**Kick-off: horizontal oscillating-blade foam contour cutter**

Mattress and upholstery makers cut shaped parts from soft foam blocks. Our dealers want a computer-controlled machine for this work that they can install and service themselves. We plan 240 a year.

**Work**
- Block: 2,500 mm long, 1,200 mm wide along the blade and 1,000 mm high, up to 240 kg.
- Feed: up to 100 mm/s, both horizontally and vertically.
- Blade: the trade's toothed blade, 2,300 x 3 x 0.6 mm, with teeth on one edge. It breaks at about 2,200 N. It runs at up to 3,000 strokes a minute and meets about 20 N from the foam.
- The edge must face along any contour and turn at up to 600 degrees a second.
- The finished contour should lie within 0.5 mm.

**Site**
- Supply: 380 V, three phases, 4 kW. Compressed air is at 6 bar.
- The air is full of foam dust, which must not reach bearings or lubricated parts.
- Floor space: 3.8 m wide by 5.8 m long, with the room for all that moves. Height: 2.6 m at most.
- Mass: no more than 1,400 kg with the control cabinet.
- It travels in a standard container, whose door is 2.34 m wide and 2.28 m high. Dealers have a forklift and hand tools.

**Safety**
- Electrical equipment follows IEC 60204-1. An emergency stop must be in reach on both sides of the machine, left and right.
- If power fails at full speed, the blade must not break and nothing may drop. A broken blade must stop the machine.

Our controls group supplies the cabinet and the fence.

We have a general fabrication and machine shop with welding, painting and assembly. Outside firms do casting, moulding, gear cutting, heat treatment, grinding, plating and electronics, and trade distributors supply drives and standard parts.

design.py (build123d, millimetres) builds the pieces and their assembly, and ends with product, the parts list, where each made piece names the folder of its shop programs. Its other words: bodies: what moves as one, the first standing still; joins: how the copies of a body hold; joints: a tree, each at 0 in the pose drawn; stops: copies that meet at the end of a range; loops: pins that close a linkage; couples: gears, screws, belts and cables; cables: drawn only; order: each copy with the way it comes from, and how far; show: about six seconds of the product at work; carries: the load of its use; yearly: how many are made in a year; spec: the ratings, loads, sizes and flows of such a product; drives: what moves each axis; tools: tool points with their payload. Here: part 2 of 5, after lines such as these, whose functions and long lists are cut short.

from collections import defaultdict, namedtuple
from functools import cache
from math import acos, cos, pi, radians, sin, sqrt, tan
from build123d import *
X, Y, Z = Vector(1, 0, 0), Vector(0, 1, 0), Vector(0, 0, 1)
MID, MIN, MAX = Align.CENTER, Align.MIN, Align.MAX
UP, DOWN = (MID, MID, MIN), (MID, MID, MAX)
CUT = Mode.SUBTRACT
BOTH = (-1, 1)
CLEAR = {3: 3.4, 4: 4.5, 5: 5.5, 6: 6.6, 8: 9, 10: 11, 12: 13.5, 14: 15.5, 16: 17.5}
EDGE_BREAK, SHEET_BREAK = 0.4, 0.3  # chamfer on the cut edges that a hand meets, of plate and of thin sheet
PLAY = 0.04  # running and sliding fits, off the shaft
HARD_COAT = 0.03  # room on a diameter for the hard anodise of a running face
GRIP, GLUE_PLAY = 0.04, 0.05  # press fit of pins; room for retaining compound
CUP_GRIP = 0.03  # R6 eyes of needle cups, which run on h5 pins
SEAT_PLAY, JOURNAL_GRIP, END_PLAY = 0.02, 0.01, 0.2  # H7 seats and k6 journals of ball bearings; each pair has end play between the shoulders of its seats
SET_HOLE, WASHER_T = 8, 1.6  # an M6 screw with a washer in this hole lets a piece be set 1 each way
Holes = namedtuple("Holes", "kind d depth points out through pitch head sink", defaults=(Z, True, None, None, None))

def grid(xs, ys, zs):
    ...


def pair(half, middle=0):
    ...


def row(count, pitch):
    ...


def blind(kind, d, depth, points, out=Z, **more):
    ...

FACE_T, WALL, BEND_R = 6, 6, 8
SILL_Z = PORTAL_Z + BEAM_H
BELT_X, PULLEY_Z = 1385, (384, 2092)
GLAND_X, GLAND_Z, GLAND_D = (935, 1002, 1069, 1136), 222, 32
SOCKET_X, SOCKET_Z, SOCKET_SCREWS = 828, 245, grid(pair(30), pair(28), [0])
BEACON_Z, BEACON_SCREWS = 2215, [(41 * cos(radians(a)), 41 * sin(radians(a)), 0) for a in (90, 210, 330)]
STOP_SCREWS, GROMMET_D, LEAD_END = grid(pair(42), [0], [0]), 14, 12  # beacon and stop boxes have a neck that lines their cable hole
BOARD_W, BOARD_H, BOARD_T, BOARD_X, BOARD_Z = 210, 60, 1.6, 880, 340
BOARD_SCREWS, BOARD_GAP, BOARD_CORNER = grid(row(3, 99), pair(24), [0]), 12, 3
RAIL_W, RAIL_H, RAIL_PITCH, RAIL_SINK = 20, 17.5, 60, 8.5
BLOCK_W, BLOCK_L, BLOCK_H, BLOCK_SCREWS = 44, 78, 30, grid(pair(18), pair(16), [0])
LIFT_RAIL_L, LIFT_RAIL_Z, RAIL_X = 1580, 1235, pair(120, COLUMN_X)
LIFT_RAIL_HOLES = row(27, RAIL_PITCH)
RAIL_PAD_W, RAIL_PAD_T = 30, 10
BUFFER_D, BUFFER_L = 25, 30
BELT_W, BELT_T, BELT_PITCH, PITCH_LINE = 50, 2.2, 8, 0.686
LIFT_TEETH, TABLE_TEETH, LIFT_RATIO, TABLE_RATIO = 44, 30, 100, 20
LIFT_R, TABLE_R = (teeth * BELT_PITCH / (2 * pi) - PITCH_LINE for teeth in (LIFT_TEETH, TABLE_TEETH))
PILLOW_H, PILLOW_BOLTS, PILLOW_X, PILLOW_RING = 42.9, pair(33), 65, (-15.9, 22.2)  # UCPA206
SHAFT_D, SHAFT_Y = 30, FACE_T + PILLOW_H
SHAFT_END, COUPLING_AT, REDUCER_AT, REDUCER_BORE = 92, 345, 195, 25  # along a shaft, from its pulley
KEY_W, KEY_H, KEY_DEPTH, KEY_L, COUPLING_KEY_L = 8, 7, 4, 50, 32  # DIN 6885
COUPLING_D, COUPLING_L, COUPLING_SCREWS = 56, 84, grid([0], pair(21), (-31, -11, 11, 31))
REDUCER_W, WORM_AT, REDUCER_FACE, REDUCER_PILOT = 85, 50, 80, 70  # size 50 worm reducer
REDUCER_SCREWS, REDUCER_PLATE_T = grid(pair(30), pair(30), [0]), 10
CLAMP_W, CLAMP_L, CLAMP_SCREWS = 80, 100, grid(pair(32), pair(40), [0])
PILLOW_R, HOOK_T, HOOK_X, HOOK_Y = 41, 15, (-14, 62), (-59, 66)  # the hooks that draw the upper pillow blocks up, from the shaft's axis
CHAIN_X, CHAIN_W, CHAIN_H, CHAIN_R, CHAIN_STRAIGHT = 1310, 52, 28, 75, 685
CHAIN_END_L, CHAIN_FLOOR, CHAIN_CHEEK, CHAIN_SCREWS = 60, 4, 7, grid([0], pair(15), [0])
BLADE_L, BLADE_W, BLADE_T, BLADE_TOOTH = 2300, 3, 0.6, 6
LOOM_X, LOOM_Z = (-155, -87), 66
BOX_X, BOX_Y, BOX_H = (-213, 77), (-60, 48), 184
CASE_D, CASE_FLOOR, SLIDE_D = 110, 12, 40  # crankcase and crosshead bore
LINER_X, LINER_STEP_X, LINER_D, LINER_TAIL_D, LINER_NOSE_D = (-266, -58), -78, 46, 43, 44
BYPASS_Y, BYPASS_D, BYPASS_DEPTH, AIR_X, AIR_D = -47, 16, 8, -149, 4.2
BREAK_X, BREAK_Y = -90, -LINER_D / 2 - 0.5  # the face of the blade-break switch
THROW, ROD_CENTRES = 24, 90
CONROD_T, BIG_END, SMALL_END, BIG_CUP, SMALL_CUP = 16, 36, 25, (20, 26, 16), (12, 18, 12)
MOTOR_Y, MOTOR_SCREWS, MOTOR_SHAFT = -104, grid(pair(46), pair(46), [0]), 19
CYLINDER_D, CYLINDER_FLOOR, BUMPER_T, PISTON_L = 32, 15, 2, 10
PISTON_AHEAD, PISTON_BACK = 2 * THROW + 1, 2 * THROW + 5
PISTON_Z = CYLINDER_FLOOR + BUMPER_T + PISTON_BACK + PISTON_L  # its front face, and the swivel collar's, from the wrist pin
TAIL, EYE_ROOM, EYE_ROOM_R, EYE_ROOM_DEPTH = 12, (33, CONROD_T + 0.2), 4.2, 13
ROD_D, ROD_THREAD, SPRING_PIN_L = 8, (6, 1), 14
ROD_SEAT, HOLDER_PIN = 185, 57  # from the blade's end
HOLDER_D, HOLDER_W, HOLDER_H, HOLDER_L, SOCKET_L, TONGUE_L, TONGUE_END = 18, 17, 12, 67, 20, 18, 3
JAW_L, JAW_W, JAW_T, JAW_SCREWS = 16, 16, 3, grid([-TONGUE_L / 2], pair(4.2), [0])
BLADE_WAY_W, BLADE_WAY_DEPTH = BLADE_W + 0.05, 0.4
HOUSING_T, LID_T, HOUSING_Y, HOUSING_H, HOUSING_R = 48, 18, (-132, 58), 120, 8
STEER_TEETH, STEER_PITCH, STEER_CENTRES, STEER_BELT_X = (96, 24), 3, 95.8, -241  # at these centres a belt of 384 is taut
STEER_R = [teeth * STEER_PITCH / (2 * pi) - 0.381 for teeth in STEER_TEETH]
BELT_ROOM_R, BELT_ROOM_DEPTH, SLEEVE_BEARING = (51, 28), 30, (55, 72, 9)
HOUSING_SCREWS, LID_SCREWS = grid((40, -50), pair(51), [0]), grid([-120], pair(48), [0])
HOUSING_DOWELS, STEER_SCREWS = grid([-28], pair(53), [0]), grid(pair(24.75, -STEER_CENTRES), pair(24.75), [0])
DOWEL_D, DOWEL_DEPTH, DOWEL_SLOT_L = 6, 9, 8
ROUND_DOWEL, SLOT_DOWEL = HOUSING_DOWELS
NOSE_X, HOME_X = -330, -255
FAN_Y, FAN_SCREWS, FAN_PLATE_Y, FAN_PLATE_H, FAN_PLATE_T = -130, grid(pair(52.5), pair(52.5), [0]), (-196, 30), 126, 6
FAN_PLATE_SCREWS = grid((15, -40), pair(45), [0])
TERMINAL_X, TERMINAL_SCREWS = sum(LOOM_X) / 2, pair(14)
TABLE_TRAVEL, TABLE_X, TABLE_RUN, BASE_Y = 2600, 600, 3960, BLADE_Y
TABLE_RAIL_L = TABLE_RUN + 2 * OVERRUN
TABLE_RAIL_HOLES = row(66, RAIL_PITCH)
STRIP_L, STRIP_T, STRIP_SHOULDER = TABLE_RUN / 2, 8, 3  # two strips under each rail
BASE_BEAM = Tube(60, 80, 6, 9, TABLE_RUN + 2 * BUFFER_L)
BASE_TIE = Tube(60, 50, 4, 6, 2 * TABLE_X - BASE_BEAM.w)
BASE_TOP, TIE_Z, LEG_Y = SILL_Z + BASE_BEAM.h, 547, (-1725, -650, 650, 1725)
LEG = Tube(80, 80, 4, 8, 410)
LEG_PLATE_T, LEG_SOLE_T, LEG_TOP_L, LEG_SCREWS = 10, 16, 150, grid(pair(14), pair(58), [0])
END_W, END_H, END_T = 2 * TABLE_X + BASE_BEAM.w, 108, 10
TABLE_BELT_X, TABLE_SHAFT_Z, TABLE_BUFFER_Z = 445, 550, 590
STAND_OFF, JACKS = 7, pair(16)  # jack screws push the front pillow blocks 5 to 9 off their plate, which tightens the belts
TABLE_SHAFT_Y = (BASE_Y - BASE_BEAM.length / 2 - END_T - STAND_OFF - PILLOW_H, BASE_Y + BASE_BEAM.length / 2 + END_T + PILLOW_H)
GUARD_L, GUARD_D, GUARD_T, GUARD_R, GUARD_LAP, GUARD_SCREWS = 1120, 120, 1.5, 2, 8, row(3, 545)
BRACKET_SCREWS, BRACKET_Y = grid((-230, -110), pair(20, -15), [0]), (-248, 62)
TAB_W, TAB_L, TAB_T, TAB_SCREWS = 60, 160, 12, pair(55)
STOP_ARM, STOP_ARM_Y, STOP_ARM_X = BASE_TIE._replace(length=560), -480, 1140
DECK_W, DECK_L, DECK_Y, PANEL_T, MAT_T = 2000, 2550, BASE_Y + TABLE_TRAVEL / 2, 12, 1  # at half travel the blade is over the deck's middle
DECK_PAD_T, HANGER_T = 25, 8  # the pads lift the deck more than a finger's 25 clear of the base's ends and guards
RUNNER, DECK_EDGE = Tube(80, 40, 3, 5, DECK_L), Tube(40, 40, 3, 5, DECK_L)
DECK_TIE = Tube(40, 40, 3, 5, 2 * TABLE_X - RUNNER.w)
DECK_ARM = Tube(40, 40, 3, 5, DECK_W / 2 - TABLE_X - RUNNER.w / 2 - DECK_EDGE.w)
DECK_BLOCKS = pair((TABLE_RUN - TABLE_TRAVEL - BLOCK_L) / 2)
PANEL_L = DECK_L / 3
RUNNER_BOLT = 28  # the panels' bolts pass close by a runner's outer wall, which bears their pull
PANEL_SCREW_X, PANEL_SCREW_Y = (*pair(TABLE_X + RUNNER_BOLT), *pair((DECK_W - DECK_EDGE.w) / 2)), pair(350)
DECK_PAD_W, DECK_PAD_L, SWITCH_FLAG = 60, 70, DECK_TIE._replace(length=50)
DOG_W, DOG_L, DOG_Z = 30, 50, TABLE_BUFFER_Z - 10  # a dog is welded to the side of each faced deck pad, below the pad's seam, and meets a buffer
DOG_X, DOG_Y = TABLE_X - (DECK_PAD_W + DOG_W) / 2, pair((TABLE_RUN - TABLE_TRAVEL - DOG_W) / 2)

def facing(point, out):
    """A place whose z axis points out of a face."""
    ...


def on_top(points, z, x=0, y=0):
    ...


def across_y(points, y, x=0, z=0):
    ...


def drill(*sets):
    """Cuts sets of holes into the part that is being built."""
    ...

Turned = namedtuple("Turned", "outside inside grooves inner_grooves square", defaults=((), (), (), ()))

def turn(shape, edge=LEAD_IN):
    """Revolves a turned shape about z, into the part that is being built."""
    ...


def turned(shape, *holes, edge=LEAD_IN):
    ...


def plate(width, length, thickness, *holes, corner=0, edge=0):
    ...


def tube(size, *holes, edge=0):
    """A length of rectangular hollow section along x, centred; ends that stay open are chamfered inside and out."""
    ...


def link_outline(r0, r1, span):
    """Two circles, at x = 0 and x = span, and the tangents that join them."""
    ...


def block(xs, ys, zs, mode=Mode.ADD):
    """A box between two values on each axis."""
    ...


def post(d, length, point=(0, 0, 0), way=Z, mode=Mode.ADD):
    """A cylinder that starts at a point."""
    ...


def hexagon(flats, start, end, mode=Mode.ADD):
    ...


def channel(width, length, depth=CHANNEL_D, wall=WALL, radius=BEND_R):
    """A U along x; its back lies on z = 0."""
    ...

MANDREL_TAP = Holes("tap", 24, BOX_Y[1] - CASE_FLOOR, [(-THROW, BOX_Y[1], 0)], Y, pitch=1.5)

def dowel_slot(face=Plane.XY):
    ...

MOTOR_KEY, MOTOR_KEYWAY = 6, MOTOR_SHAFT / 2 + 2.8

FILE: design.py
CONROD_HOLES = (Holes("bore", BIG_CUP[1] - CUP_GRIP, CONROD_T, [(0, 0, CONROD_T)], sink=BIG_CUP[1] + 1),
                Holes("ream", SMALL_CUP[1] - CUP_GRIP, CONROD_T, [(ROD_CENTRES, 0, CONROD_T)], sink=SMALL_CUP[1] + 1),
                Holes("drill", 10, CONROD_T, grid((27, 41, 55, 69), [0], [CONROD_T])))


def conrod_outline():
    with BuildSketch() as outline:
        Circle(BIG_END / 2)
        with Locations((ROD_CENTRES, 0)):
            Circle(SMALL_END / 2)
        Polygon((0, -9), (ROD_CENTRES, -7), (ROD_CENTRES, 7), (0, 9), align=None)
        fillet([v for v in outline.vertices() if 5 < v.X < ROD_CENTRES - 2 and abs(v.Y) > 5], 10)
    return outline.sketch


def make_connecting_rod():
    with BuildPart() as rod:
        extrude(conrod_outline(), amount=CONROD_T)
        drill(*CONROD_HOLES)
    return rod.part


# The crossheads' pieces lie along z, which points at the blade
# Split bands guide them and the piston. Narrow PTFE rings seal; each has side play in its groove, and an O-ring under it that is squeezed 13%
BAND_T, REAR_BAND_W, FRONT_BAND_W, PISTON_BAND_W = 1.5, 20, 6, 4
BAND_PLAY = 0.08  # off the groove's root, so that a band runs free when it is warm
RING_T, RING_W, RING_DEPTH, RING_CORD, SIDE_PLAY = 1.2, 2, 2.5, 1.5, 0.2
CROSSHEAD_D, REAR_BAND_Z, REAR_RING_Z, WAIST_Z = SLIDE_D - 1, 2, 15, 19


def band_groove(bore, width, middle):
    return (bore - BAND_PLAY - 2 * BAND_T, *pair((width + SIDE_PLAY) / 2, middle))


def ring_groove(bore, middle):
    return (bore - 2 * RING_DEPTH, *pair((RING_W + SIDE_PLAY) / 2, middle))


REAR_GROOVES = [band_groove(SLIDE_D, REAR_BAND_W, REAR_BAND_Z), ring_groove(SLIDE_D, REAR_RING_Z)]  # this ring also keeps the oil in the crankcase
WRIST_HOLE = Holes("ream", SMALL_CUP[0] - GRIP, CROSSHEAD_D, [(0, CROSSHEAD_D / 2, 0)], Y)
CYLINDER_END, GLAND_THREAD, GLAND_NOSE, GLAND_SPIGOT, GLAND_L, MOUTH_D = PISTON_Z + PISTON_AHEAD, (34, 1), 3, 10, 22, 38
CROSSHEAD_END, WAIST = CYLINDER_END + GLAND_SPIGOT, (36, WAIST_Z, CYLINDER_END - 3)  # the air passes along the waist to four ports beyond the piston's reach
CROSSHEAD = Turned([(CROSSHEAD_D, -TAIL, WAIST_Z), (MOUTH_D, WAIST_Z, CROSSHEAD_END)],
                   [(0, -TAIL, CYLINDER_FLOOR), (CYLINDER_D + HARD_COAT, CYLINDER_FLOOR, CYLINDER_END), (GLAND_THREAD[0], CYLINDER_END, CROSSHEAD_END)],
                   [*REAR_GROOVES, WAIST])
PORTS = [Holes("drill", 2.5, 3, [tuple(way * MOUTH_D / 2 + Z * (CYLINDER_END + GLAND_NOSE / 2))], way) for way in (X, Y, -X, -Y)]
VENT = Holes("drill", 4, TAIL + CYLINDER_FLOOR, [(0, 0, -TAIL)], -Z)
ROD_SEAL, SEAL_LIP, SEAL_HEEL_Z, GLAND_RING_Z, GLAND_BAND_Z, GLAND_RECESS = (14, 4), 0.3, 6, 12.5, 18, 8
GLAND_RELIEF = (32.5, GLAND_SPIGOT - 1.5, GLAND_SPIGOT)
GLAND = Turned([(28, 0, GLAND_NOSE), (GLAND_THREAD[0], GLAND_NOSE, GLAND_SPIGOT), (CROSSHEAD_D, GLAND_SPIGOT, GLAND_L)],
               [(ROD_D + 3, 0, SEAL_HEEL_Z - 1), (ROD_D + 0.5, SEAL_HEEL_Z - 1, GLAND_L - GLAND_RECESS), (HOLDER_D + 2, GLAND_L - GLAND_RECESS, GLAND_L)],
               [GLAND_RELIEF, ring_groove(SLIDE_D, GLAND_RING_Z), band_groove(SLIDE_D, FRONT_BAND_W, GLAND_BAND_Z)],
               [(ROD_SEAL[0], SEAL_HEEL_Z - ROD_SEAL[1] - 0.5, SEAL_HEEL_Z)])
GLAND_HOLES = blind("drill", 4, 5, grid(pair(14.5), [0], [GLAND_L]))
# The piston and the collar lie as the blade's rod does, outward from its shoulder
PISTON_BAND_Z, PISTON_RING_Z, MAGNET, RUN_OUT = 3.2, 7.6, (18, 24, 2), (ROD_THREAD[0] + 0.2, 2)
PISTON = Turned([(CYLINDER_D - 0.6, 0, PISTON_L)],
                [(RUN_OUT[0], 0, RUN_OUT[1]), (ROD_THREAD[0], RUN_OUT[1], PISTON_L - MAGNET[2]), (MAGNET[1] + 2 * GLUE_PLAY, PISTON_L - MAGNET[2], PISTON_L)],
                [band_groove(CYLINDER_D, PISTON_BAND_W, PISTON_BAND_Z), ring_groove(CYLINDER_D, PISTON_RING_Z)])
THRUST, THRUST_WASHER_T = (ROD_D, 21, 4), 1  # AXK0821 between two AS0821
COLLAR = Turned([(THRUST[1] - 0.5, 0, PISTON_L)], [(RUN_OUT[0], 0, RUN_OUT[1]), (ROD_THREAD[0], RUN_OUT[1], PISTON_L)])
PISTON_HOLES, COLLAR_HOLES = (blind("drill", 3, 4, grid(pair(6.5), [0], [z])) for z in (PISTON_L - MAGNET[2], PISTON_L))
SWIVEL_FLOOR, CAP_Z, CAP_L, CAP_THREAD = PISTON_Z - PISTON_L - THRUST[2], PISTON_Z + THRUST[2], 10, (24, 1)
SWIVEL_END, SWIVEL_BAND_Z, CAP_RELIEF = CAP_Z + CAP_L, CAP_Z + CAP_L / 2, (CAP_Z - 2, CAP_Z)
SWIVEL_CROSSHEAD = Turned([(CROSSHEAD_D, -TAIL, SWIVEL_END)],
                          [(0, -TAIL, WAIST_Z), (14, WAIST_Z, SWIVEL_FLOOR), (THRUST[1] + 0.2, SWIVEL_FLOOR, CAP_RELIEF[0]), (CAP_THREAD[0], CAP_RELIEF[0], SWIVEL_END)],
                          [*REAR_GROOVES, (22, WAIST_Z, SWIVEL_FLOOR - 4), (30, SWIVEL_FLOOR - 4, CAP_Z), band_groove(SLIDE_D, FRONT_BAND_W, SWIVEL_BAND_Z)])
SWIVEL_CAP = Turned([(CAP_THREAD[0], 0, CAP_L)], [(ROD_D, 0, CAP_L)])
CAP_HOLES = blind("drill", 3, 4, grid(pair(8), [0], [CAP_L]))


def eye_room():
    with BuildSketch(Plane.XY.offset(-TAIL)) as room:
        RectangleRounded(*EYE_ROOM, EYE_ROOM_R)
    return room.sketch


def crosshead(shape, *holes):
    with BuildPart() as piece:
        turn(shape)
        extrude(eye_room(), amount=TAIL + EYE_ROOM_DEPTH, mode=CUT)
        drill(WRIST_HOLE, *holes)
    return piece.part


def make_crosshead():  # the right one: it is the cylinder that pulls the blade tight
    return crosshead(CROSSHEAD, VENT, *PORTS)


def make_swivel_crosshead():  # the left one: the blade's rod turns in it, between two needle thrust bearings packed with grease
    return crosshead(SWIVEL_CROSSHEAD)


def make_crosshead_gland():  # it carries the crosshead's front ring and band; two holes take a pin spanner
    return turned(GLAND, GLAND_HOLES)


def make_tension_piston():  # 32 bore, 8 rod: 452 N at 6 bar
    return turned(PISTON, PISTON_HOLES)


def make_swivel_collar():
    return turned(COLLAR, COLLAR_HOLES)


def make_swivel_cap():  # screwed in until it preloads both thrust bearings, and locked there
    return turned(SWIVEL_CAP, CAP_HOLES)


# The blade's rod and holder lie along z, outward from the blade's end
ROD_START, ROD_END, TONGUE_X = HOLDER_L - SOCKET_L, ROD_SEAT + PISTON_L, BLADE_WAY_DEPTH - BLADE_T / 2
# Piston and collar are drawn tight against the rod's square shoulder; a thimble over the thread leads it through its seal
BLADE_ROD = Turned([(ROD_D - PLAY - HARD_COAT, ROD_START, ROD_SEAT), (ROD_THREAD[0], ROD_SEAT, ROD_END)], square=[ROD_SEAT])
ROD_PIN_HOLE = Holes("drill", 3, ROD_D, [(0, ROD_D / 2, HOLDER_PIN)], Y)
HOLDER = Turned([(HOLDER_D, -TONGUE_L, HOLDER_L)], [(0, -TONGUE_L, TONGUE_END + 6), (ROD_D - 1, TONGUE_END + 6, ROD_START), (ROD_D, ROD_START, HOLDER_L)])
HOLDER_HOLES = (Holes("drill", 3, HOLDER_W, [(0, HOLDER_W / 2, HOLDER_PIN)], Y),
                Holes("tap", 4, HOLDER_H / 2 + TONGUE_X, [(TONGUE_X, y, z) for z, y, _ in JAW_SCREWS], X))
JAW_HOLES = Holes("drill", CLEAR[4], JAW_T, [(0, y, JAW_T) for _, y, _ in JAW_SCREWS])


def make_blade_rod():  # light, so that the air alone can take it back at 50 Hz
    return turned(BLADE_ROD, ROD_PIN_HOLE)


def make_blade_holder():  # its four flats slide in the steering sleeve's bush; a groove in its tongue sets the blade on the axis
    with BuildPart() as holder:
        turn(HOLDER)
        block(pair(HOLDER_H / 2), pair(HOLDER_W / 2), (-TONGUE_L, HOLDER_L), Mode.INTERSECT)
        block((TONGUE_X, HOLDER_H), pair(HOLDER_W), (-TONGUE_L, TONGUE_END), CUT)
        with BuildSketch(Plane.YZ.offset(TONGUE_X)) as way:
            with Locations((0, -TONGUE_L / 2)):
                SlotCenterToCenter(TONGUE_L, BLADE_WAY_W, rotation=90)
        extrude(way.sketch, amount=-BLADE_WAY_DEPTH, mode=CUT)
        drill(*HOLDER_HOLES)
    return holder.part


def make_blade_jaw():  # with its screws it stays within the holder's section, so that it can run into the bush
    return plate(JAW_L, JAW_W, JAW_T, JAW_HOLES, corner=1)


# The steering housing and its lid lie on z = 0, and z points at the blade; x is the head's y
BELT_ROOM_Z, SEAT_BORE, LID_ROOM = HOUSING_T - BELT_ROOM_DEPTH, SLEEVE_BEARING[1] - 4, 14
HOUSING_SEAT = blind("bore", SLEEVE_BEARING[1] + SEAT_PLAY, SLEEVE_BEARING[2], [(0, 0, BELT_ROOM_Z)], sink=SLEEVE_BEARING[1] + 1)
# The servo moves 0.75 each way on its screws, which lets the belt go slack and draws it tight
HOUSING_BORES = (Holes("drill", SEAT_BORE, BELT_ROOM_Z - SLEEVE_BEARING[2], [(0, 0, BELT_ROOM_Z - SLEEVE_BEARING[2])]),
                 Holes("drill", 52, BELT_ROOM_Z, [(-STEER_CENTRES, 0, BELT_ROOM_Z)]), Holes("drill", BYPASS_D, BELT_ROOM_Z, [(BYPASS_Y, 0, BELT_ROOM_Z)]))
HOUSING_HOLES = (Holes("drill", CLEAR[6], HOUSING_T, on_top(HOUSING_SCREWS, HOUSING_T)),
                 blind("tap", 6, 16, on_top(LID_SCREWS, HOUSING_T)),
                 Holes("ream", DOWEL_D - GRIP / 2, HOUSING_T, on_top(HOUSING_DOWELS, HOUSING_T)),
                 blind("tap", 4, 10, STEER_SCREWS, -Z),
                 *[Holes("tap", 8, HOUSING_H / 2 - BELT_ROOM_R[0] + 1, [(0, end * HOUSING_H / 2, BOX_X[0] - HOME_X)], end * Y, pitch=1) for end in BOTH])
LID_SEAT = blind("bore", SLEEVE_BEARING[1] + SEAT_PLAY, SLEEVE_BEARING[2] + END_PLAY, [(0, 0, 0)], -Z, sink=SLEEVE_BEARING[1] + 1)
LID_BORES = (blind("drill", SEAT_BORE, LID_ROOM - LID_SEAT.depth, [(0, 0, LID_SEAT.depth)], -Z), Holes("drill", 38, LID_T - LID_ROOM, [(0, 0, LID_ROOM)], -Z))
LID_HOLES = (Holes("drill", CLEAR[6], LID_T, HOUSING_SCREWS + LID_SCREWS, -Z), blind("ream", DOWEL_D, DOWEL_DEPTH, [ROUND_DOWEL], -Z))


def housing_outline():
    with BuildSketch() as outline:
        with Locations((sum(HOUSING_Y) / 2, 0)):
            RectangleRounded(HOUSING_Y[1] - HOUSING_Y[0], HOUSING_H, HOUSING_R)
    return outline.sketch


def belt_room():
    return link_outline(*BELT_ROOM_R, -STEER_CENTRES).moved(Pos(0, 0, HOUSING_T))


def make_steering_housing():
    with BuildPart() as housing:
        extrude(housing_outline(), amount=HOUSING_T)
        extrude(belt_room(), amount=BELT_ROOM_DEPTH, dir=-Z, mode=CUT)
        drill(HOUSING_SEAT, *HOUSING_BORES, *HOUSING_HOLES)
    return housing.part


def make_steering_lid():
    with BuildPart() as lid:
        extrude(housing_outline(), amount=LID_T)
        extrude(dowel_slot(), amount=DOWEL_DEPTH, mode=CUT)
        drill(LID_SEAT, *LID_BORES, *LID_HOLES)
    return lid.part


# The sleeve and its bush lie along z from the inner end to the nose, with the same z as the housing
SLEEVE_BEARING_Z = (BELT_ROOM_Z - SLEEVE_BEARING[2], HOUSING_T)
SHOULDER_Z, SHOULDER_D, NOSE_Z, NOSE_D = HOUSING_T + SLEEVE_BEARING[2], 60, BOX_X[0] - NOSE_X, 34
SLEEVE_START, CUP_D, CUP_FLOOR, SLEEVE_CLIP = 3, 49, BOX_X[0] - LINER_X[0] + 3, (52, 2)
BUSH_D, BUSH_FLANGE_Z, BUSH_PLAY, BUSH_SCREW_Z = 26, NOSE_Z - 3, 0.2, 100  # in its steel sleeve the warm bush swells inward
SLEEVE = Turned([(SLEEVE_BEARING[0] + JOURNAL_GRIP, SLEEVE_START, SHOULDER_Z), (SHOULDER_D, SHOULDER_Z, SHOULDER_Z + 4), (NOSE_D, SHOULDER_Z + 4, BUSH_FLANGE_Z)],
                [(CUP_D, SLEEVE_START, CUP_FLOOR), (BUSH_D, CUP_FLOOR, BUSH_FLANGE_Z)],
                [(SLEEVE_CLIP[0], SLEEVE_BEARING_Z[0] - SLEEVE_CLIP[1] - 0.15, SLEEVE_BEARING_Z[0])])
SLEEVE_FLAT, SLEEVE_FLAT_L = SLEEVE_BEARING[0] / 2 - 0.5, 8
BUSH_TAP = Holes("tap", 5, (NOSE_D - BUSH_D) / 2 + 1, [(NOSE_D / 2, 0, BUSH_SCREW_Z)], X)
BUSH = Turned([(BUSH_D - PLAY, CUP_FLOOR, BUSH_FLANGE_Z), (NOSE_D, BUSH_FLANGE_Z, NOSE_Z)])
BUSH_HOLE, FLUTE_W, FLUTE_DEPTH = (HOLDER_H + BUSH_PLAY, HOLDER_W + BUSH_PLAY), 3, 1.2
FLUTE_X = pair((BUSH_HOLE[0] - FLUTE_W) / 2)
DIMPLE_D, DIMPLE_DEPTH = 5.1, 1.6
BUSH_DIMPLES = [blind("drill", DIMPLE_D, DIMPLE_DEPTH, [(end * BUSH_D / 2, 0, BUSH_SCREW_Z)], end * X) for end in BOTH]


def make_steering_sleeve():  # a cup that turns round the liner's end
    with BuildPart() as sleeve:
        turn(SLEEVE)
        block((SLEEVE_FLAT, SHOULDER_D), pair(SHOULDER_D), pair(SLEEVE_FLAT_L / 2, BOX_X[0] - HOME_X), CUT)
        drill(BUSH_TAP)
    return sleeve.part


def make_square_bush():
    """One half, of carbon-filled PTFE, which runs dry; air and dust leave by two flutes. A set screw keys both halves, and they draw out at the nose"""
    with BuildPart() as bush:
        turn(BUSH)
        drill(*BUSH_DIMPLES)
        with Locations(*[facing((end * (BUSH_D / 2 - DIMPLE_DEPTH), 0, BUSH_SCREW_Z), -end * X) for end in BOTH]):
            Cone(DIMPLE_D / 2, 0, DIMPLE_D / 2 / tan(radians(59)), align=UP, mode=CUT)
        block(pair(NOSE_D), (0, NOSE_D), (0, NOSE_Z), CUT)
        Box(*BUSH_HOLE, NOSE_Z, align=UP, mode=CUT)
        with Locations(*grid(FLUTE_X, [0], [0])):
            Box(FLUTE_W, BUSH_HOLE[1] + 2 * FLUTE_DEPTH, NOSE_Z, align=UP, mode=CUT)
    return bush.part


FAN_TAPS = Holes("tap", 4, FAN_PLATE_T, on_top(FAN_SCREWS, FAN_PLATE_T, FAN_Y))


def make_fan_plate():  # takes a 120 fan, holes at 105
    with BuildPart() as bracket:
        with BuildSketch():
            with Locations((sum(FAN_PLATE_Y) / 2, 0)):
                RectangleRounded(FAN_PLATE_Y[1] - FAN_PLATE_Y[0], FAN_PLATE_H, 6)
            with Locations((FAN_Y, 0)):
                Circle(56, mode=CUT)
        extrude(amount=FAN_PLATE_T)
        drill(Holes("drill", CLEAR[6], FAN_PLATE_T, on_top(FAN_PLATE_SCREWS, FAN_PLATE_T)), FAN_TAPS)
    return bracket.part


# ================================================================ table; a tube lies along x
BASE_BEAM_HOLES = (
    *[Holes("tap", 6, BASE_BEAM.wall, [(STOP_ARM_Y + v, end * BASE_BEAM.w / 2, u) for u, v, _ in LEG_SCREWS], end * Y) for end in BOTH],
    Holes("tap", 6, BASE_BEAM.wall, [(y + v, u, -BASE_BEAM.h / 2) for y in LEG_Y for u, v, _ in LEG_SCREWS], -Z),
    Holes("tap", 6, BASE_BEAM.wall, across_y(BRACKET_SCREWS, BASE_BEAM.w / 2, TABLE_SHAFT_Y[1] - BASE_Y, TABLE_SHAFT_Z - BASE_TOP + BASE_BEAM.h / 2), Y))
STRIP_TAPS = Holes("tap", 5, STRIP_T, grid(row(len(TABLE_RAIL_HOLES) // 2, RAIL_PITCH), [0], [STRIP_T]))
STOP_ARM_AT = STOP_ARM_X - TABLE_X - BASE_BEAM.w / 2 - LEG_PLATE_T - STOP_ARM.length / 2
STOP_ARM_HOLES = (Holes("drill", GROMMET_D, STOP_ARM.h, [(STOP_ARM_AT, 0, STOP_ARM.h / 2)]),
                  Holes("tap", 5, STOP_ARM.wall, on_top(STOP_SCREWS, STOP_ARM.h / 2, STOP_ARM_AT)))
BASE_TIE_HOLES = (Holes("tap", 18, BASE_TIE.wall, [(0, 0, BASE_TIE.h / 2)], pitch=1), Holes("drill", 19, BASE_TIE.wall, [(0, 0, -BASE_TIE.h / 2)], -Z))
END_Z = SILL_Z + END_H / 2
END_TAPS = Holes("tap", 6, END_T, grid(pair(DOG_X), [TABLE_BUFFER_Z - END_Z], [END_T]))
END_HOLES = Holes("drill", CLEAR[14], END_T, [(x + u, TABLE_SHAFT_Z - END_Z + v, END_T) for x in pair(TABLE_BELT_X) for u in pair(PILLOW_X) for v in PILLOW_BOLTS])
JACK_TAPS = Holes("tap", 8, END_T, [(x + u + v, TABLE_SHAFT_Z - END_Z, END_T) for x in pair(TABLE_BELT_X) for u in pair(PILLOW_X) for v in JACKS])
GUARD_TAPS = [blind("tap", 5, 8, grid(GUARD_SCREWS, [end * END_H / 2], [END_T / 2]), end * Y) for end in BOTH]
GUARD_HOLES = [Holes("drill", CLEAR[5], GUARD_T, grid(GUARD_SCREWS, [end * (END_H / 2 + GUARD_T)], [GUARD_D - GUARD_LAP]), end * Y) for end in BOTH]
TAB_HOLES = Holes("drill", SET_HOLE, TAB_T, grid([0], TAB_SCREWS, [TAB_T]))
TAB_EARTH_TAP = Holes("tap", 6, TAB_T, [(0, 0, TAB_T)])
LEG_TOP_HOLES = Holes("drill", CLEAR[6], LEG_PLATE_T, on_top(LEG_SCREWS, LEG_PLATE_T))
LEG_SOLE_TAP = Holes("tap", 16, LEG_SOLE_T, [(0, 0, LEG_SOLE_T)])
PANEL_BOLT_Y = [y + u for y in row(3, PANEL_L) for u in PANEL_SCREW_Y]
DECK_BLOCK_SCREWS = [(y + u, v) for y in DECK_BLOCKS for u, v, _ in BLOCK_SCREWS]
DECK_EDGE_HOLES = Holes("drill", CLEAR[6], DECK_EDGE.h, grid(PANEL_BOLT_Y, [0], [DECK_EDGE.h / 2]))
RUNNER_HOLES = (Holes("drill", CLEAR[6], RUNNER.h, grid(PANEL_BOLT_Y, [-RUNNER_BOLT], [RUNNER.h / 2])),
                Holes("drill", 12, RUNNER.h, on_top(DECK_BLOCK_SCREWS, RUNNER.h / 2)))
PANEL_HOLES = Holes("drill", CLEAR[6], PANEL_T, grid(PANEL_SCREW_X, PANEL_SCREW_Y, [PANEL_T]), sink=13.6)


def make_base_beam():
    return tube(BASE_BEAM, *BASE_BEAM_HOLES)


def make_rail_strip():
    """Seat, datum shoulder and holes are cut after welding."""
    with BuildPart() as strip:
        Box(STRIP_L, RAIL_PAD_W, STRIP_T + STRIP_SHOULDER, align=UP)
        block(pair(STRIP_L), (-RAIL_PAD_W, RAIL_W / 2), (STRIP_T, STRIP_T + STRIP_SHOULDER), CUT)
        drill(STRIP_TAPS)
    return strip.part


def make_stop_arm():  # holds a stop button out beyond the deck's sweep, on the blade's side of the portal
    return tube(STOP_ARM, *STOP_ARM_HOLES, edge=EDGE_BREAK)


def make_base_tie():  # it lies between the belts' two runs; the outer two carry the limit switches
    return tube(BASE_TIE, *BASE_TIE_HOLES)


def make_base_end():
    with BuildPart() as end:
        with BuildSketch():
            RectangleRounded(END_W, END_H, 4)
            with Locations(*grid(pair(TABLE_BELT_X), pair(TABLE_R - 1, TABLE_SHAFT_Z - END_Z), [0])):
                RectangleRounded(BELT_W + 10, 13, 5, mode=CUT)
        extrude(amount=END_T)
        chamfer(end.edges().filter_by(Plane.XY), EDGE_BREAK)
        drill(END_HOLES, END_TAPS, JACK_TAPS, *GUARD_TAPS)
    return end.part


def make_end_guard():  # keeps fingers from the pulleys and couplings
    with BuildPart() as guard:
        channel(END_H + 2 * GUARD_T, GUARD_L, GUARD_D, GUARD_T, GUARD_R)
        ends = guard.edges().filter_by(Plane.YZ).filter_by(lambda e: e.center().Z < GUARD_D - 1)
        chamfer(ends + guard.edges().filter_by(Axis.X).group_by(Axis.Z)[-1], SHEET_BREAK)
        drill(*GUARD_HOLES)
    return guard.part


def make_base_tab():
    return plate(TAB_W, TAB_L, TAB_T, TAB_HOLES, TAB_EARTH_TAP, corner=3)


def make_leg():
    return tube(LEG)


def make_leg_top():
    return plate(LEG.w + 10, LEG_TOP_L, LEG_PLATE_T, LEG_TOP_HOLES, corner=5)


def make_leg_sole():
    return plate(LEG.w, LEG.h, LEG_SOLE_T, LEG_SOLE_TAP, corner=LEG.r)


def make_deck_runner():  # the blocks' screws drop through it onto the pads
    return tube(RUNNER, *RUNNER_HOLES, edge=EDGE_BREAK)


def make_deck_edge():
    return tube(DECK_EDGE, DECK_EDGE_HOLES, edge=EDGE_BREAK)


def make_deck_tie():
    return tube(DECK_TIE)


def make_deck_arm():
    return tube(DECK_ARM)


HANGER_HOLES = Holes("drill", CLEAR[6], HANGER_T, on_top(CLAMP_SCREWS, HANGER_T))
DECK_PAD_HOLES = Holes("drill", CLEAR[5], DECK_PAD_T, BLOCK_SCREWS, -Z)


def make_deck_pad():  # faced and drilled after welding, like the rail strips
    return plate(DECK_PAD_L, DECK_PAD_W, DECK_PAD_T, DECK_PAD_HOLES)


def make_stop_dog():  # it takes the buffer's blow, and spares the rail block's plastic end
    return plate(DOG_W, DOG_W, DOG_L)

def make_switch_flag():
    return tube(SWITCH_FLAG)


def make_belt_hanger():
    return plate(CLAMP_W + 12, CLAMP_L, HANGER_T, HANGER_HOLES, corner=4)


def make_deck_panel():  # a grit mat on it grips the block
    return plate(DECK_W, PANEL_L, PANEL_T, PANEL_HOLES)


def make_junction_board():
    return plate(BOARD_W, BOARD_H, BOARD_T, Holes("drill", 4.3, BOARD_T, on_top(BOARD_SCREWS, BOARD_T)), corner=BOARD_CORNER)


# ================================================================ standard parts
CAP_HEAD, HEX_HEAD = {4: 7, 5: 8.5, 6: 10, 8: 13, 10: 16, 12: 18}, {10: (16, 6.4), 14: (21, 8.8)}
BUTTON_HEAD, KEY_FLATS = {4: (7.6, 2.2), 5: (9.5, 2.75), 6: (10.5, 3.3)}, {4: 3, 5: 4, 6: 5, 8: 6, 10: 8, 12: 10}


def shank(d, length, top=0):
    return [(0, -length), (d / 2 - 0.6, -length), (d / 2, 0.6 - length), (d / 2, top)]


def screw(outline, flats, socket):
    with BuildPart() as piece:
        with BuildSketch(Plane.XZ):
            Polygon(*outline, (0, outline[-1][1]), align=None)
        revolve(axis=Axis.Z)
        hexagon(flats, outline[-1][1] - socket, outline[-1][1], CUT)
    return piece.part


@cache
def cap_screw(d, length):
    r = CAP_HEAD[d] / 2
    return screw([*shank(d, length), (r, 0), (r, 0.9 * d), (0.9 * r, d)], KEY_FLATS[d], 0.55 * d)


@cache
def button_screw(d, length):
    r, h = BUTTON_HEAD[d][0] / 2, BUTTON_HEAD[d][1]
    return screw([*shank(d, length), (r, 0), (r, 0.15 * h), (0.8 * r, 0.6 * h), (0.41 * r, h)], 0.6 * d, 0.6 * h)


@cache
def sunk_screw(d, length):
    return screw([*shank(d, length, -0.62 * d), (1.12 * d, 0)], 4, 0.44 * d)


@cache
def set_screw(d, length):
    return screw(shank(d, length), d / 2, 0.4 * length)


@cache
def hex_bolt(d, length):
    with BuildPart() as bolt:
        with BuildSketch(Plane.XZ):
            Polygon(*shank(d, length), (0, 0), align=None)
        revolve(axis=Axis.Z)
        hexagon(HEX_HEAD[d][0], 0, HEX_HEAD[d][1])
    return bolt.part


@cache
def nut(d, flats, height):
    with BuildPart() as piece:
        hexagon(flats, 0, height)
        with BuildSketch(Plane.XZ):
            corner = flats / sqrt(3)
            rise = (corner - flats / 2) * tan(radians(38))
            Polygon((d / 2, 0), (flats / 2, 0), (corner + 0.1, rise), (corner + 0.1, height - rise), (flats / 2, height), (d / 2, height), align=None)
        revolve(axis=Axis.Z, mode=Mode.INTERSECT)
    return piece.part


@cache
def locking_nut(d, flats, height, top):  # its collar holds the nylon insert
    with BuildPart() as piece:
        add(nut(d, flats, height))
        with Locations((0, 0, height)):
            Cone(0.47 * flats, 0.4 * flats, top - height, align=UP)
        post(d, top, mode=CUT)
    return piece.part


@cache
def ring(bore, outside, width, edge=0):
    return turned(Turned([(outside, 0, width)], [(bore, 0, width)] if bore else ()), edge=edge)


def ball_race(bore, outside, width, gap=0):
    rim, balls = (bore + share * (outside - bore) + 2 * gap for share in (0.32, 0.6))
    start, end = pair(width / 4 + gap, width / 2)
    return [(rim, 0, start), (balls, start, end), (rim, end, width)]


@cache
def inner_ring(bore, outside, width):
    return turned(Turned(ball_race(bore, outside, width), [(bore, 0, width)]), edge=0.3)


@cache
def outer_ring(bore, outside, width):
    return turned(Turned([(outside, 0, width)], ball_race(bore, outside, width, 0.05)), edge=0.3)


@cache
def o_ring(bore, cord):
    with BuildPart() as seal:
        Torus((bore + cord) / 2, cord / 2)
    return seal.part


@cache
def guide_band(bore, width):  # split, and centred on z = 0
    with BuildPart() as band:
        turn(Turned([(bore - BAND_PLAY, *pair(width / 2))], [(bore - BAND_PLAY - 2 * BAND_T, *pair(width / 2))]), 0)
        block((0, bore), pair(1), pair(width), CUT)
    return band.part


@cache
def glide_ring(bore):
    return turned(Turned([(bore, *pair(RING_W / 2))], [(bore - 2 * RING_T, *pair(RING_W / 2))]), edge=0)


@cache
def make_rod_seal():  # a U with its heel at z = 0, open toward the pressure; its lips are drawn as they stand free
    (outside, width), heel, wall = ROD_SEAL, 1.5, 0.9
    with BuildPart() as seal:
        with BuildSketch(Plane.XZ):
            inner, outer = ROD_D / 2, outside / 2
            Polygon((inner + 0.1, 0), (inner + 0.1, -heel), (inner - SEAL_LIP, -width), (inner - SEAL_LIP + wall, -width), ((inner + outer) / 2, -heel),
                    (outer + SEAL_LIP - wall, -width), (outer + SEAL_LIP, -width), (outer - 0.1, -heel), (outer - 0.1, 0), align=None)
        revolve(axis=Axis.Z)
    return seal.part


@cache
def make_grommet():  # for the lower wall of a stop arm
    wall = STOP_ARM.wall
    return turned(Turned([(GROMMET_D + 4, -2, 0), (GROMMET_D, 0, wall), (GROMMET_D + 2, wall, wall + 2)], [(7, -2, wall + 2)]), edge=0)


@cache
def circlip(groove, outside, width):
    with BuildPart() as clip:
        turn(Turned([(outside, 0, width)], [(groove, 0, width)]), 0)
        block((0, outside), pair(groove / 12), (0, width), CUT)
    return clip.part


@cache
def make_stud():
    return turned(Turned([(16, -90, 0)]))


@cache
def key(length):  # DIN 6885 A; it stands on its keyway's floor, x = 0
    with BuildPart() as piece:
        with BuildSketch(Plane.YZ):
            SlotOverall(length, KEY_W, rotation=90)
        extrude(amount=KEY_H)
    return piece.part


# ================================================================ bought units
def rail_section(gap=0):
    half = [(RAIL_W / 2, 0), (RAIL_W / 2, 5), (RAIL_W / 2 - 2.5, 7.5), (RAIL_W / 2 - 2.5, 10.5), (RAIL_W / 2, 13), (RAIL_W / 2, RAIL_H - 1.5),
            (RAIL_W / 2 - 1.5, RAIL_H)]
    half = [(y + gap, z + gap * (z > 16)) for y, z in half]
    with BuildSketch(Plane.YZ) as section:
        Polygon(*half, *[(-y, z) for y, z in half[::-1]], align=None)
    return section.sketch


def rail(length, holes):
    with BuildPart() as piece:
        extrude(rail_section(), amount=length / 2, both=True)
        drill(Holes("drill", 6, RAIL_H, grid(holes, [0], [RAIL_H]), head=(9.5, RAIL_SINK)))
    return piece.part


@cache
def make_lift_rail():
    return rail(LIFT_RAIL_L, LIFT_RAIL_HOLES)


@cache
def make_table_rail():
    return rail(TABLE_RAIL_L, TABLE_RAIL_HOLES)


BLOCK_TAPS = Holes("tap", 5, 6, on_top(BLOCK_SCREWS, BLOCK_H))


@cache
def make_rail_block():
    with BuildPart() as piece:
        block(pair(25), pair(BLOCK_W / 2), (4.6, BLOCK_H))
        block(pair(BLOCK_L / 2), pair(BLOCK_W / 2 - 0.5), (4.6, BLOCK_H - 1))  # end caps and wipers
        extrude(rail_section(0.05), amount=BLOCK_L, both=True, mode=CUT)
        drill(BLOCK_TAPS)
    return piece.part


@cache
def make_buffer():
    return turned(Turned([(6, -10, 0), (BUFFER_D, 0, BUFFER_L)]))


PILLOW_TAPS = Holes("tap", 14, 18, grid([-PILLOW_H], PILLOW_BOLTS, [0]), -X)
PILLOW_RING_D, PILLOW_SCREW_Z = 44, 17.5
PILLOW_RING_TAP = Holes("tap", 6, 8, [(PILLOW_RING_D / 2, 0, PILLOW_SCREW_Z)], X)


@cache
def make_pillow_block():  # its base is toward -x
    with BuildPart() as housing:
        Cylinder(PILLOW_R, 28)
        block((-PILLOW_H, 0), pair(PILLOW_R), pair(14))
        block((-PILLOW_H, 12 - PILLOW_H), pair(47), pair(25))
        Cylinder(PILLOW_RING_D / 2 + 0.05, 60, mode=CUT)
        Cylinder(27, 16.1, mode=CUT)
        drill(PILLOW_TAPS)
    return housing.part


@cache
def make_pillow_ring():
    return turned(Turned([(PILLOW_RING_D, PILLOW_RING[0], -8), (53.9, -8, 8), (PILLOW_RING_D, 8, PILLOW_RING[1])], [(SHAFT_D + 0.02, *PILLOW_RING)]),
                  PILLOW_RING_TAP)


def toothed(radius, teeth, groove, start, end):
    """The toothed part of an HTD pulley."""
    with BuildSketch(Plane.XY.offset(start)) as wheel:
        Circle(radius)
        with PolarLocations(radius - 0.2 * groove, teeth):
            Circle(groove / 2, mode=CUT)
    extrude(wheel.sketch, amount=end - start)


PULLEY_KEY_TOP = SHAFT_D / 2 - KEY_DEPTH + KEY_H
PULLEY_TAP = Holes("tap", 8, 13, [(PULLEY_KEY_TOP + 12, 0, 0)], X)


def belt_pulley(radius, teeth):
    with BuildPart() as pulley:
        toothed(radius, teeth, 5.2, -BELT_W / 2 - 2, BELT_W / 2 + 2)
        for end in BOTH:
            post(2 * radius + 8, 2, (0, 0, end * (BELT_W / 2 + 2)), end * Z)
        Cylinder(SHAFT_D / 2 + 0.01, 2 * BELT_W, mode=CUT)
        block((0, PULLEY_KEY_TOP + 0.3), pair(KEY_W / 2 + 0.01), pair(BELT_W), CUT)
        post(9, radius, PULLEY_TAP.points[0], X, CUT)
        drill(PULLEY_TAP)
    return pulley.part


@cache
def make_lift_pulley():
    return belt_pulley(LIFT_R, LIFT_TEETH)


@cache
def make_table_pulley():
    return belt_pulley(TABLE_R, TABLE_TEETH)


def belt(r0, r1, span, width, thickness):
    with BuildPart() as band:
        extrude(link_outline(r0 + thickness, r1 + thickness, span), amount=width / 2, both=True)
        extrude(link_outline(r0, r1, span), amount=width, both=True, mode=CUT)
    return band.part


@cache
def make_lift_belt():
    return belt(LIFT_R, LIFT_R, PULLEY_Z[1] - PULLEY_Z[0], BELT_W, BELT_T)


@cache
def make_table_belt():
    return belt(TABLE_R, TABLE_R, TABLE_SHAFT_Y[1] - TABLE_SHAFT_Y[0], BELT_W, BELT_T)


@cache
def make_steering_belt():
    return belt(*STEER_R, -STEER_CENTRES, 15, 1.2)


STEER_BELT_Z = BOX_X[0] - STEER_BELT_X
WHEEL_HUB, WHEEL_SCREW_L, PINION_SCREW_Z = 70, 10, 13
HOME_R = SLEEVE_FLAT + WHEEL_SCREW_L + 6.5  # the home switch sees the head of the wheel's screw
WHEEL_TAP = Holes("tap", 5, 9, [(WHEEL_HUB / 2, 0, BOX_X[0] - HOME_X)], X)
PINION_TAP = Holes("tap", 4, 7, [(11, 0, PINION_SCREW_Z)], X)


@cache
def make_steering_wheel():
    ends = (SLEEVE_BEARING_Z[0] + SLEEVE_BEARING[2], SLEEVE_BEARING_Z[1])
    with BuildPart() as wheel:
        toothed(STEER_R[0], STEER_TEETH[0], 1.9, STEER_BELT_Z - 8.5, STEER_BELT_Z + 8.5)
        turn(Turned([(SHOULDER_D, ends[0], ends[0] + 2), (WHEEL_HUB, ends[0] + 2, ends[1] - 1), (SHOULDER_D, ends[1] - 1, ends[1])]), 0)
        Cylinder(SLEEVE_BEARING[0] / 2 + 0.02, 200, mode=CUT)
        drill(WHEEL_TAP)
    return wheel.part


@cache
def make_steering_pinion():
    with BuildPart() as pinion:
        toothed(STEER_R[1], STEER_TEETH[1], 1.9, STEER_BELT_Z - 8.5, STEER_BELT_Z + 8.5)
        for end in BOTH:
            post(27, 1, (0, 0, STEER_BELT_Z + end * 8.5), end * Z)
        post(22, STEER_BELT_Z - 9.5 - 8, (0, 0, 8))
        Cylinder(5.51, 200, mode=CUT)
        drill(PINION_TAP)
    return pinion.part


COUPLING_TAPS = Holes("tap", 6, 16, [(0.5, y, z) for _, y, z in COUPLING_SCREWS], -X)
COUPLING_SEAT = 9


def coupling_half(way):
    with BuildPart() as half:
        Cylinder(COUPLING_D / 2, COUPLING_L)
        Cylinder(SHAFT_D / 2, COUPLING_L, mode=CUT)
        block((way * 0.5, -way * COUPLING_D), pair(COUPLING_D), pair(COUPLING_L), CUT)
        if way > 0:
            block((0, PULLEY_KEY_TOP + 0.3), pair(KEY_W / 2 + 0.01), pair(COUPLING_L), CUT)
            drill(COUPLING_TAPS._replace(depth=COUPLING_D / 2))
        else:
            drill(Holes("drill", CLEAR[6], COUPLING_D / 2, [(-COUPLING_D / 2, y, z) for _, y, z in COUPLING_SCREWS], -X,
                        head=(10.6, COUPLING_D / 2 - COUPLING_SEAT)))
    return half.part


@cache
def make_coupling_body():
    return coupling_half(1)


@cache
def make_coupling_cap():
    return coupling_half(-1)


# The worm reducer: output along z, worm along x at y = WORM_AT, the motor toward +x
SERVO_SCREWS = grid(pair(31.8), pair(31.8), [0])
REDUCER_TAPS = (*[Holes("tap", 8, 14, on_top(REDUCER_SCREWS, end * REDUCER_W / 2), end * Z) for end in BOTH],
                Holes("tap", 6, 12, [(REDUCER_FACE, WORM_AT + u, v) for u, v, _ in SERVO_SCREWS], X))
WHEEL_D, WORM_D, WORM_HUB, WORM_SCREW_Z = 76, 23, 32, 16
WORM_TAP = Holes("tap", 5, 7, [(0, WORM_HUB / 2, WORM_SCREW_Z)], Y)


@cache
def make_reducer():
    with BuildPart() as housing:
        with BuildSketch():
            with Locations((0, 12)):
                RectangleRounded(120, 144, 12)
        extrude(amount=REDUCER_W / 2, both=True)
        for y in (-60, 84):  # cooling ribs
            for z in row(5, 14):
                block(pair(40), pair(5, y), pair(3.5, z), CUT)
        Cylinder(REDUCER_PILOT / 2, REDUCER_W + 6)
        post(56, REDUCER_FACE - 60, (60, WORM_AT, 0), X)
        block((REDUCER_FACE - 12, REDUCER_FACE), pair(40, WORM_AT), pair(40))
        Cylinder(WHEEL_D / 2 + 4, 24.1, mode=CUT)
        Cylinder(20.05, 2 * REDUCER_W, mode=CUT)
        post(WORM_D + 0.1, 130, (-50.05, WORM_AT, 0), X, CUT)
        post(WORM_HUB + 0.1, 50, (39.95, WORM_AT, 0), X, CUT)
        post(70.04, 4, (REDUCER_FACE, WORM_AT, 0), -X, CUT)
        post(6, 30, (REDUCER_FACE - WORM_SCREW_Z, WORM_AT, 0), Y, CUT)
        drill(*REDUCER_TAPS)
    return housing.part


@cache
def make_worm_wheel():
    with BuildPart() as wheel:
        turn(Turned([(40, -46, -12), (WHEEL_D, -12, 12), (40, 12, 46)], [(REDUCER_BORE + 0.02, -46, 46)]))
        block((0, REDUCER_BORE / 2 + 3.3), pair(KEY_W / 2 + 0.01), pair(46), CUT)
    return wheel.part


@cache
def make_worm():  # along z, from the motor's face inward
    with BuildPart() as worm:
        turn(Turned([(WORM_HUB, 4.5, 40), (WORM_D, 40, REDUCER_FACE + 50)]))
        post(MOTOR_SHAFT, 36, mode=CUT)
        block((0, MOTOR_KEYWAY), pair(MOTOR_KEY / 2 + 0.01), (0, 36), CUT)
        drill(WORM_TAP)
    return worm.part


# A servo's shaft points to +z from its face; its two plugs stand on +y
Servo = namedtuple("Servo", "flange flange_t length pilot screws screw hole shaft shaft_l")
LIFT_SERVO = Servo(80, 8, 180, 70, SERVO_SCREWS, 6, CLEAR[6], MOTOR_SHAFT, 35)
TABLE_SERVO = LIFT_SERVO._replace(length=140)
CRANK_SERVO = Servo(110, 12, 160, 95, MOTOR_SCREWS, 8, CLEAR[8], MOTOR_SHAFT, 40)
STEER_SERVO = Servo(60, 7, 112, 50, grid(pair(24.75), pair(24.75), [0]), 4, CLEAR[5], 11, 30)
PLUG_H = 16


def plugs_of(size):
    """Where the power lead and the encoder lead leave a servo."""
    return [(0, size.flange / 2 + PLUG_H, back - size.length) for back in (50, 14)]


@cache
def servo(size):
    corner = abs(size.screws[0][0]) * sqrt(2) - CAP_HEAD[size.screw] / 2 - 1.5
    with BuildPart() as case:
        with BuildSketch():
            RectangleRounded(size.flange, size.flange, 5)
        extrude(amount=-size.flange_t)
        with BuildSketch():
            Rectangle(size.flange, size.flange)
            Rectangle(2 * corner, 2 * corner, rotation=45, mode=Mode.INTERSECT)
        extrude(amount=28 - size.length)
        post(min(2 * corner, size.flange) - 4, size.length, way=-Z)  # encoder cap
        post(size.pilot - PLAY, 3)
        for x, y, z in plugs_of(size):
            post(18, y, (x, 0, z), Y)
        post(size.shaft + 0.1, size.length - 17, (0, 0, 3), -Z, CUT)
        post(0.5 * size.flange + 1, size.length - 59.9, (0, 0, -19.95), -Z, CUT)
        drill(Holes("drill", size.hole, size.flange_t, size.screws))
    return case.part


@cache
def rotor(size):
    with BuildPart() as shaft:
        turn(Turned([(size.shaft, 21 - size.length, 40 - size.length), (0.5 * size.flange, 40 - size.length, -20), (size.shaft, -20, size.shaft_l)]))
        if size.shaft == MOTOR_SHAFT:
            block((0, MOTOR_KEYWAY - 0.3), pair(MOTOR_KEY / 2 - 0.01), (8, size.shaft_l - 3))
        else:
            block((size.shaft / 2 - 1, size.shaft), pair(size.shaft), (6, size.shaft_l), CUT)
    return shaft.part


FAN_T = 38


@cache
def make_fan():
    with BuildPart() as fan:
        with BuildSketch():
            RectangleRounded(120, 120, 6)
            Circle(57, mode=CUT)
            Circle(24)
            with PolarLocations(0, 2, 45, 180):
                Rectangle(116, 4)
        extrude(amount=FAN_T)
        with BuildSketch(Plane.XY.offset(FAN_T - 2)):  # finger guard
            for r in range(50, 28, -7):
                Circle(r + 1)
                Circle(r - 1, mode=CUT)
        extrude(amount=2)
        with BuildSketch(Plane.XY.offset(8)):  # blades
            with PolarLocations(37, 4):
                Ellipse(18, 14)
        extrude(amount=3)
        drill(Holes("drill", CLEAR[4], FAN_T, on_top(FAN_SCREWS, FAN_T)))
    return fan.part


@cache
def make_oiler():
    with BuildPart() as oiler:
        turn(Turned([(10, -8, 0), (14, 0, 14), (36, 14, 68), (44, 68, 78), (12, 78, 84)]), 1)
        hexagon(17, 0, 8)
        post(4, 30, (0, 0, -8), mode=CUT)
        post(32, 48, (0, 0, 18), mode=CUT)
    return oiler.part


@cache
def make_drain_plug():
    with BuildPart() as plug:
        turn(Turned([(10, -8, 0), (14, 0, 3)]))
        hexagon(5, -2, 3, CUT)
    return plug.part


@cache
def make_breather_plug():  # a sintered disc in its bore holds the oil mist back
    with BuildPart() as plug:
        turn(Turned([(MANDREL_TAP.d, -14, 0), (29, 0, 4)], [(6, -14, 4)]))
        hexagon(12, -4, 4, CUT)
    return plug.part


@cache
def make_chain_end():  # the looms are tied to the comb in its floor
    with BuildPart() as end:
        Box(CHAIN_W, CHAIN_END_L, CHAIN_H, align=UP)
        block(pair(CHAIN_W / 2 - CHAIN_CHEEK), pair(CHAIN_END_L), (CHAIN_FLOOR, CHAIN_H), CUT)
        for x in row(4, 9):
            for way in BOTH:
                block(pair(1.5, x), pair(4, way * (CHAIN_END_L / 2 - 4)), (0, CHAIN_FLOOR), CUT)
        drill(Holes("drill", CLEAR[5], CHAIN_FLOOR, on_top(CHAIN_SCREWS, CHAIN_FLOOR)))
    return end.part


TERMINAL_W, TERMINAL_H, TERMINAL_D, STRIP_Z = 104, 42, 40, 16
NIPPLE_L, NIPPLE_Z, TERMINAL_TOP, BREAK_LEAD_Z = 6, pair(7), (-42, -28, 28, 42), 28


@cache
def make_terminal_box():
    with BuildPart() as box:
        with BuildSketch():
            RectangleRounded(TERMINAL_W, TERMINAL_H, 4)
        extrude(amount=TERMINAL_D)
        block(pair(TERMINAL_W / 2 - 3), pair(TERMINAL_H / 2 - 3), (3, TERMINAL_D - 3), CUT)
        for end in BOTH:  # terminal strips
            block((end * 20, end * (TERMINAL_W / 2 - 2)), (-3, TERMINAL_H / 2 - 6), (STRIP_Z, TERMINAL_D - 6))
        for x in TERMINAL_SCREWS:
            post(9, TERMINAL_D, (x, 0, 0))
        for points, way in ((grid([x - TERMINAL_X for x in LOOM_X], NIPPLE_Z, [TERMINAL_D]), Z), (grid(TERMINAL_TOP, [TERMINAL_H / 2], [TERMINAL_D / 2]), Y),
                            (grid(pair(BREAK_X - TERMINAL_X), [-TERMINAL_H / 2], [BREAK_LEAD_Z]), -Y)):
            for point in points:
                post(12, NIPPLE_L, point, way)
                post(8, NIPPLE_L + 3, Vector(point) - 3 * way, way, CUT)
        drill(Holes("drill", CLEAR[4], TERMINAL_D, grid(TERMINAL_SCREWS, [0], [TERMINAL_D])),
              Holes("drill", 22, 3, grid([x - TERMINAL_X for x in LOOM_X], [0], [3])))
    return box.part


ELBOW_H, ELBOW_REACH = 10, 19


@cache
def make_air_elbow():
    with BuildPart() as elbow:
        turn(Turned([(5, -4, 0), (8, 0, ELBOW_H + 5)]))
        post(10, ELBOW_REACH, (0, 0, ELBOW_H), X)
        post(2.5, ELBOW_H + 4, (0, 0, -4), mode=CUT)
        post(4, ELBOW_REACH, (0, 0, ELBOW_H), X, CUT)
    return elbow.part


@cache
def make_air_fitting():
    return turned(Turned([(8, -7, 0), (12, 0, 16)], [(4, -7, 16)]))


LIMIT_L, HOME_L = 50, 45


@cache
def proximity_switch(d, length):  # its face is at z = 0
    return turned(Turned([(d, -length, 0)]))


GLAND_OUT, GLAND_BORE = 34, 24


@cache
def make_cable_gland():
    with BuildPart() as gland:
        turn(Turned([(GLAND_D, -15, 0), (44, 0, 3), (38, 3, GLAND_OUT)]), 1)
        hexagon(40, 3, 11)
        hexagon(38, 17, 29)
        Cylinder(GLAND_BORE / 2, 100, mode=CUT)
    return gland.part


@cache
def make_loom_gland():
    return turned(Turned([(25, -10, 0), (29, 0, 22)], [(21, -10, 22)]))


LUG_T, LUG_BARREL, LUG_D, EARTH_D = 1, (10, 20), 6, 4


@cache
def earth_lug(screw_d):  # DIN 46234; its barrel points along x
    with BuildPart() as lug:
        Cylinder(screw_d / 2 + 3, LUG_T, align=UP)
        block((0, LUG_BARREL[1]), pair(2), (0, LUG_T))
        post(LUG_D, LUG_BARREL[1] - LUG_BARREL[0], (LUG_BARREL[0], 0, LUG_D / 2 + 0.1), X)
        post(EARTH_D, 8, (LUG_BARREL[1], 0, LUG_D / 2 + 0.1), -X, CUT)
        post(screw_d + 0.4, LUG_T, mode=CUT)
    return lug.part


SOCKET_OUT = 52


@cache
def make_signal_socket():  # with its plug in it
    with BuildPart() as socket:
        with BuildSketch():
            RectangleRounded(78, 72, 4)
        extrude(amount=12)
        turn(Turned([(38, -16, 0), (44, 0, 30), (32, 30, SOCKET_OUT)]), 1)
        drill(Holes("drill", CLEAR[5], 12, on_top(SOCKET_SCREWS, 12)))
    return socket.part


PLUG_D, PLUG_L, AIR_PLUG_D = 56, 110, 32


@cache
def make_lead_plug():
    return turned(Turned([(30, 0, 22), (PLUG_D - 8, 22, 40), (PLUG_D, 40, PLUG_L - 12), (PLUG_D - 10, PLUG_L - 12, PLUG_L)]), edge=2)


@cache
def make_air_plug():
    return turned(Turned([(24, 0, 14), (AIR_PLUG_D, 14, 50)]), edge=1)


BEACON_BASE = 4


@cache
def make_beacon_base():
    return turned(Turned([(GROMMET_D - 0.2, -8, 0), (92, 0, BEACON_BASE), (72, BEACON_BASE, 22), (30, 22, 60)]), blind("drill", 5, 8 + LEAD_END, [(0, 0, -8)], -Z),
                  Holes("drill", CLEAR[4], BEACON_BASE, on_top(BEACON_SCREWS, BEACON_BASE)))


@cache
def make_beacon_lens():
    with BuildPart() as lens:
        for r, mode in ((36, Mode.ADD), (33, CUT)):
            with BuildSketch(Plane.XZ) as half:
                with Locations((0, 22)):
                    Rectangle(r, r + 44, align=MIN)
                fillet(half.vertices().group_by(Axis.Y)[-1].sort_by(Axis.X)[-1], r - 10)
            revolve(axis=Axis.Z, mode=mode)
    return lens.part


@cache
def make_stop_box():
    with BuildPart() as box:
        with BuildSketch():
            RectangleRounded(100, 68, 6)
        extrude(amount=4)
        with BuildSketch():
            RectangleRounded(68, 68, 6)
        extrude(amount=56)
        post(GROMMET_D - 0.2, 8, way=-Z)
        post(7, 8 + LEAD_END, (0, 0, -8), mode=CUT)
        drill(Holes("drill", CLEAR[5], 4, on_top(STOP_SCREWS, 4)))
    return box.part


@cache
def make_stop_button():
    return turned(Turned([(24, 56, 72), (40, 72, 86)]), edge=3)


@cache
def make_board_spacer():
    with BuildPart() as spacer:
        hexagon(7, 0, BOARD_GAP)
        post(4, WALL, way=-Z)
        post(4, 8, (0, 0, BOARD_GAP), -Z, CUT)
    return spacer.part


@cache
def make_levelling_foot():
    with BuildPart() as foot:
        Cone(40, 30, 14, align=UP)
        hexagon(24, 14, 26)
        post(16, 110)
    return foot.part
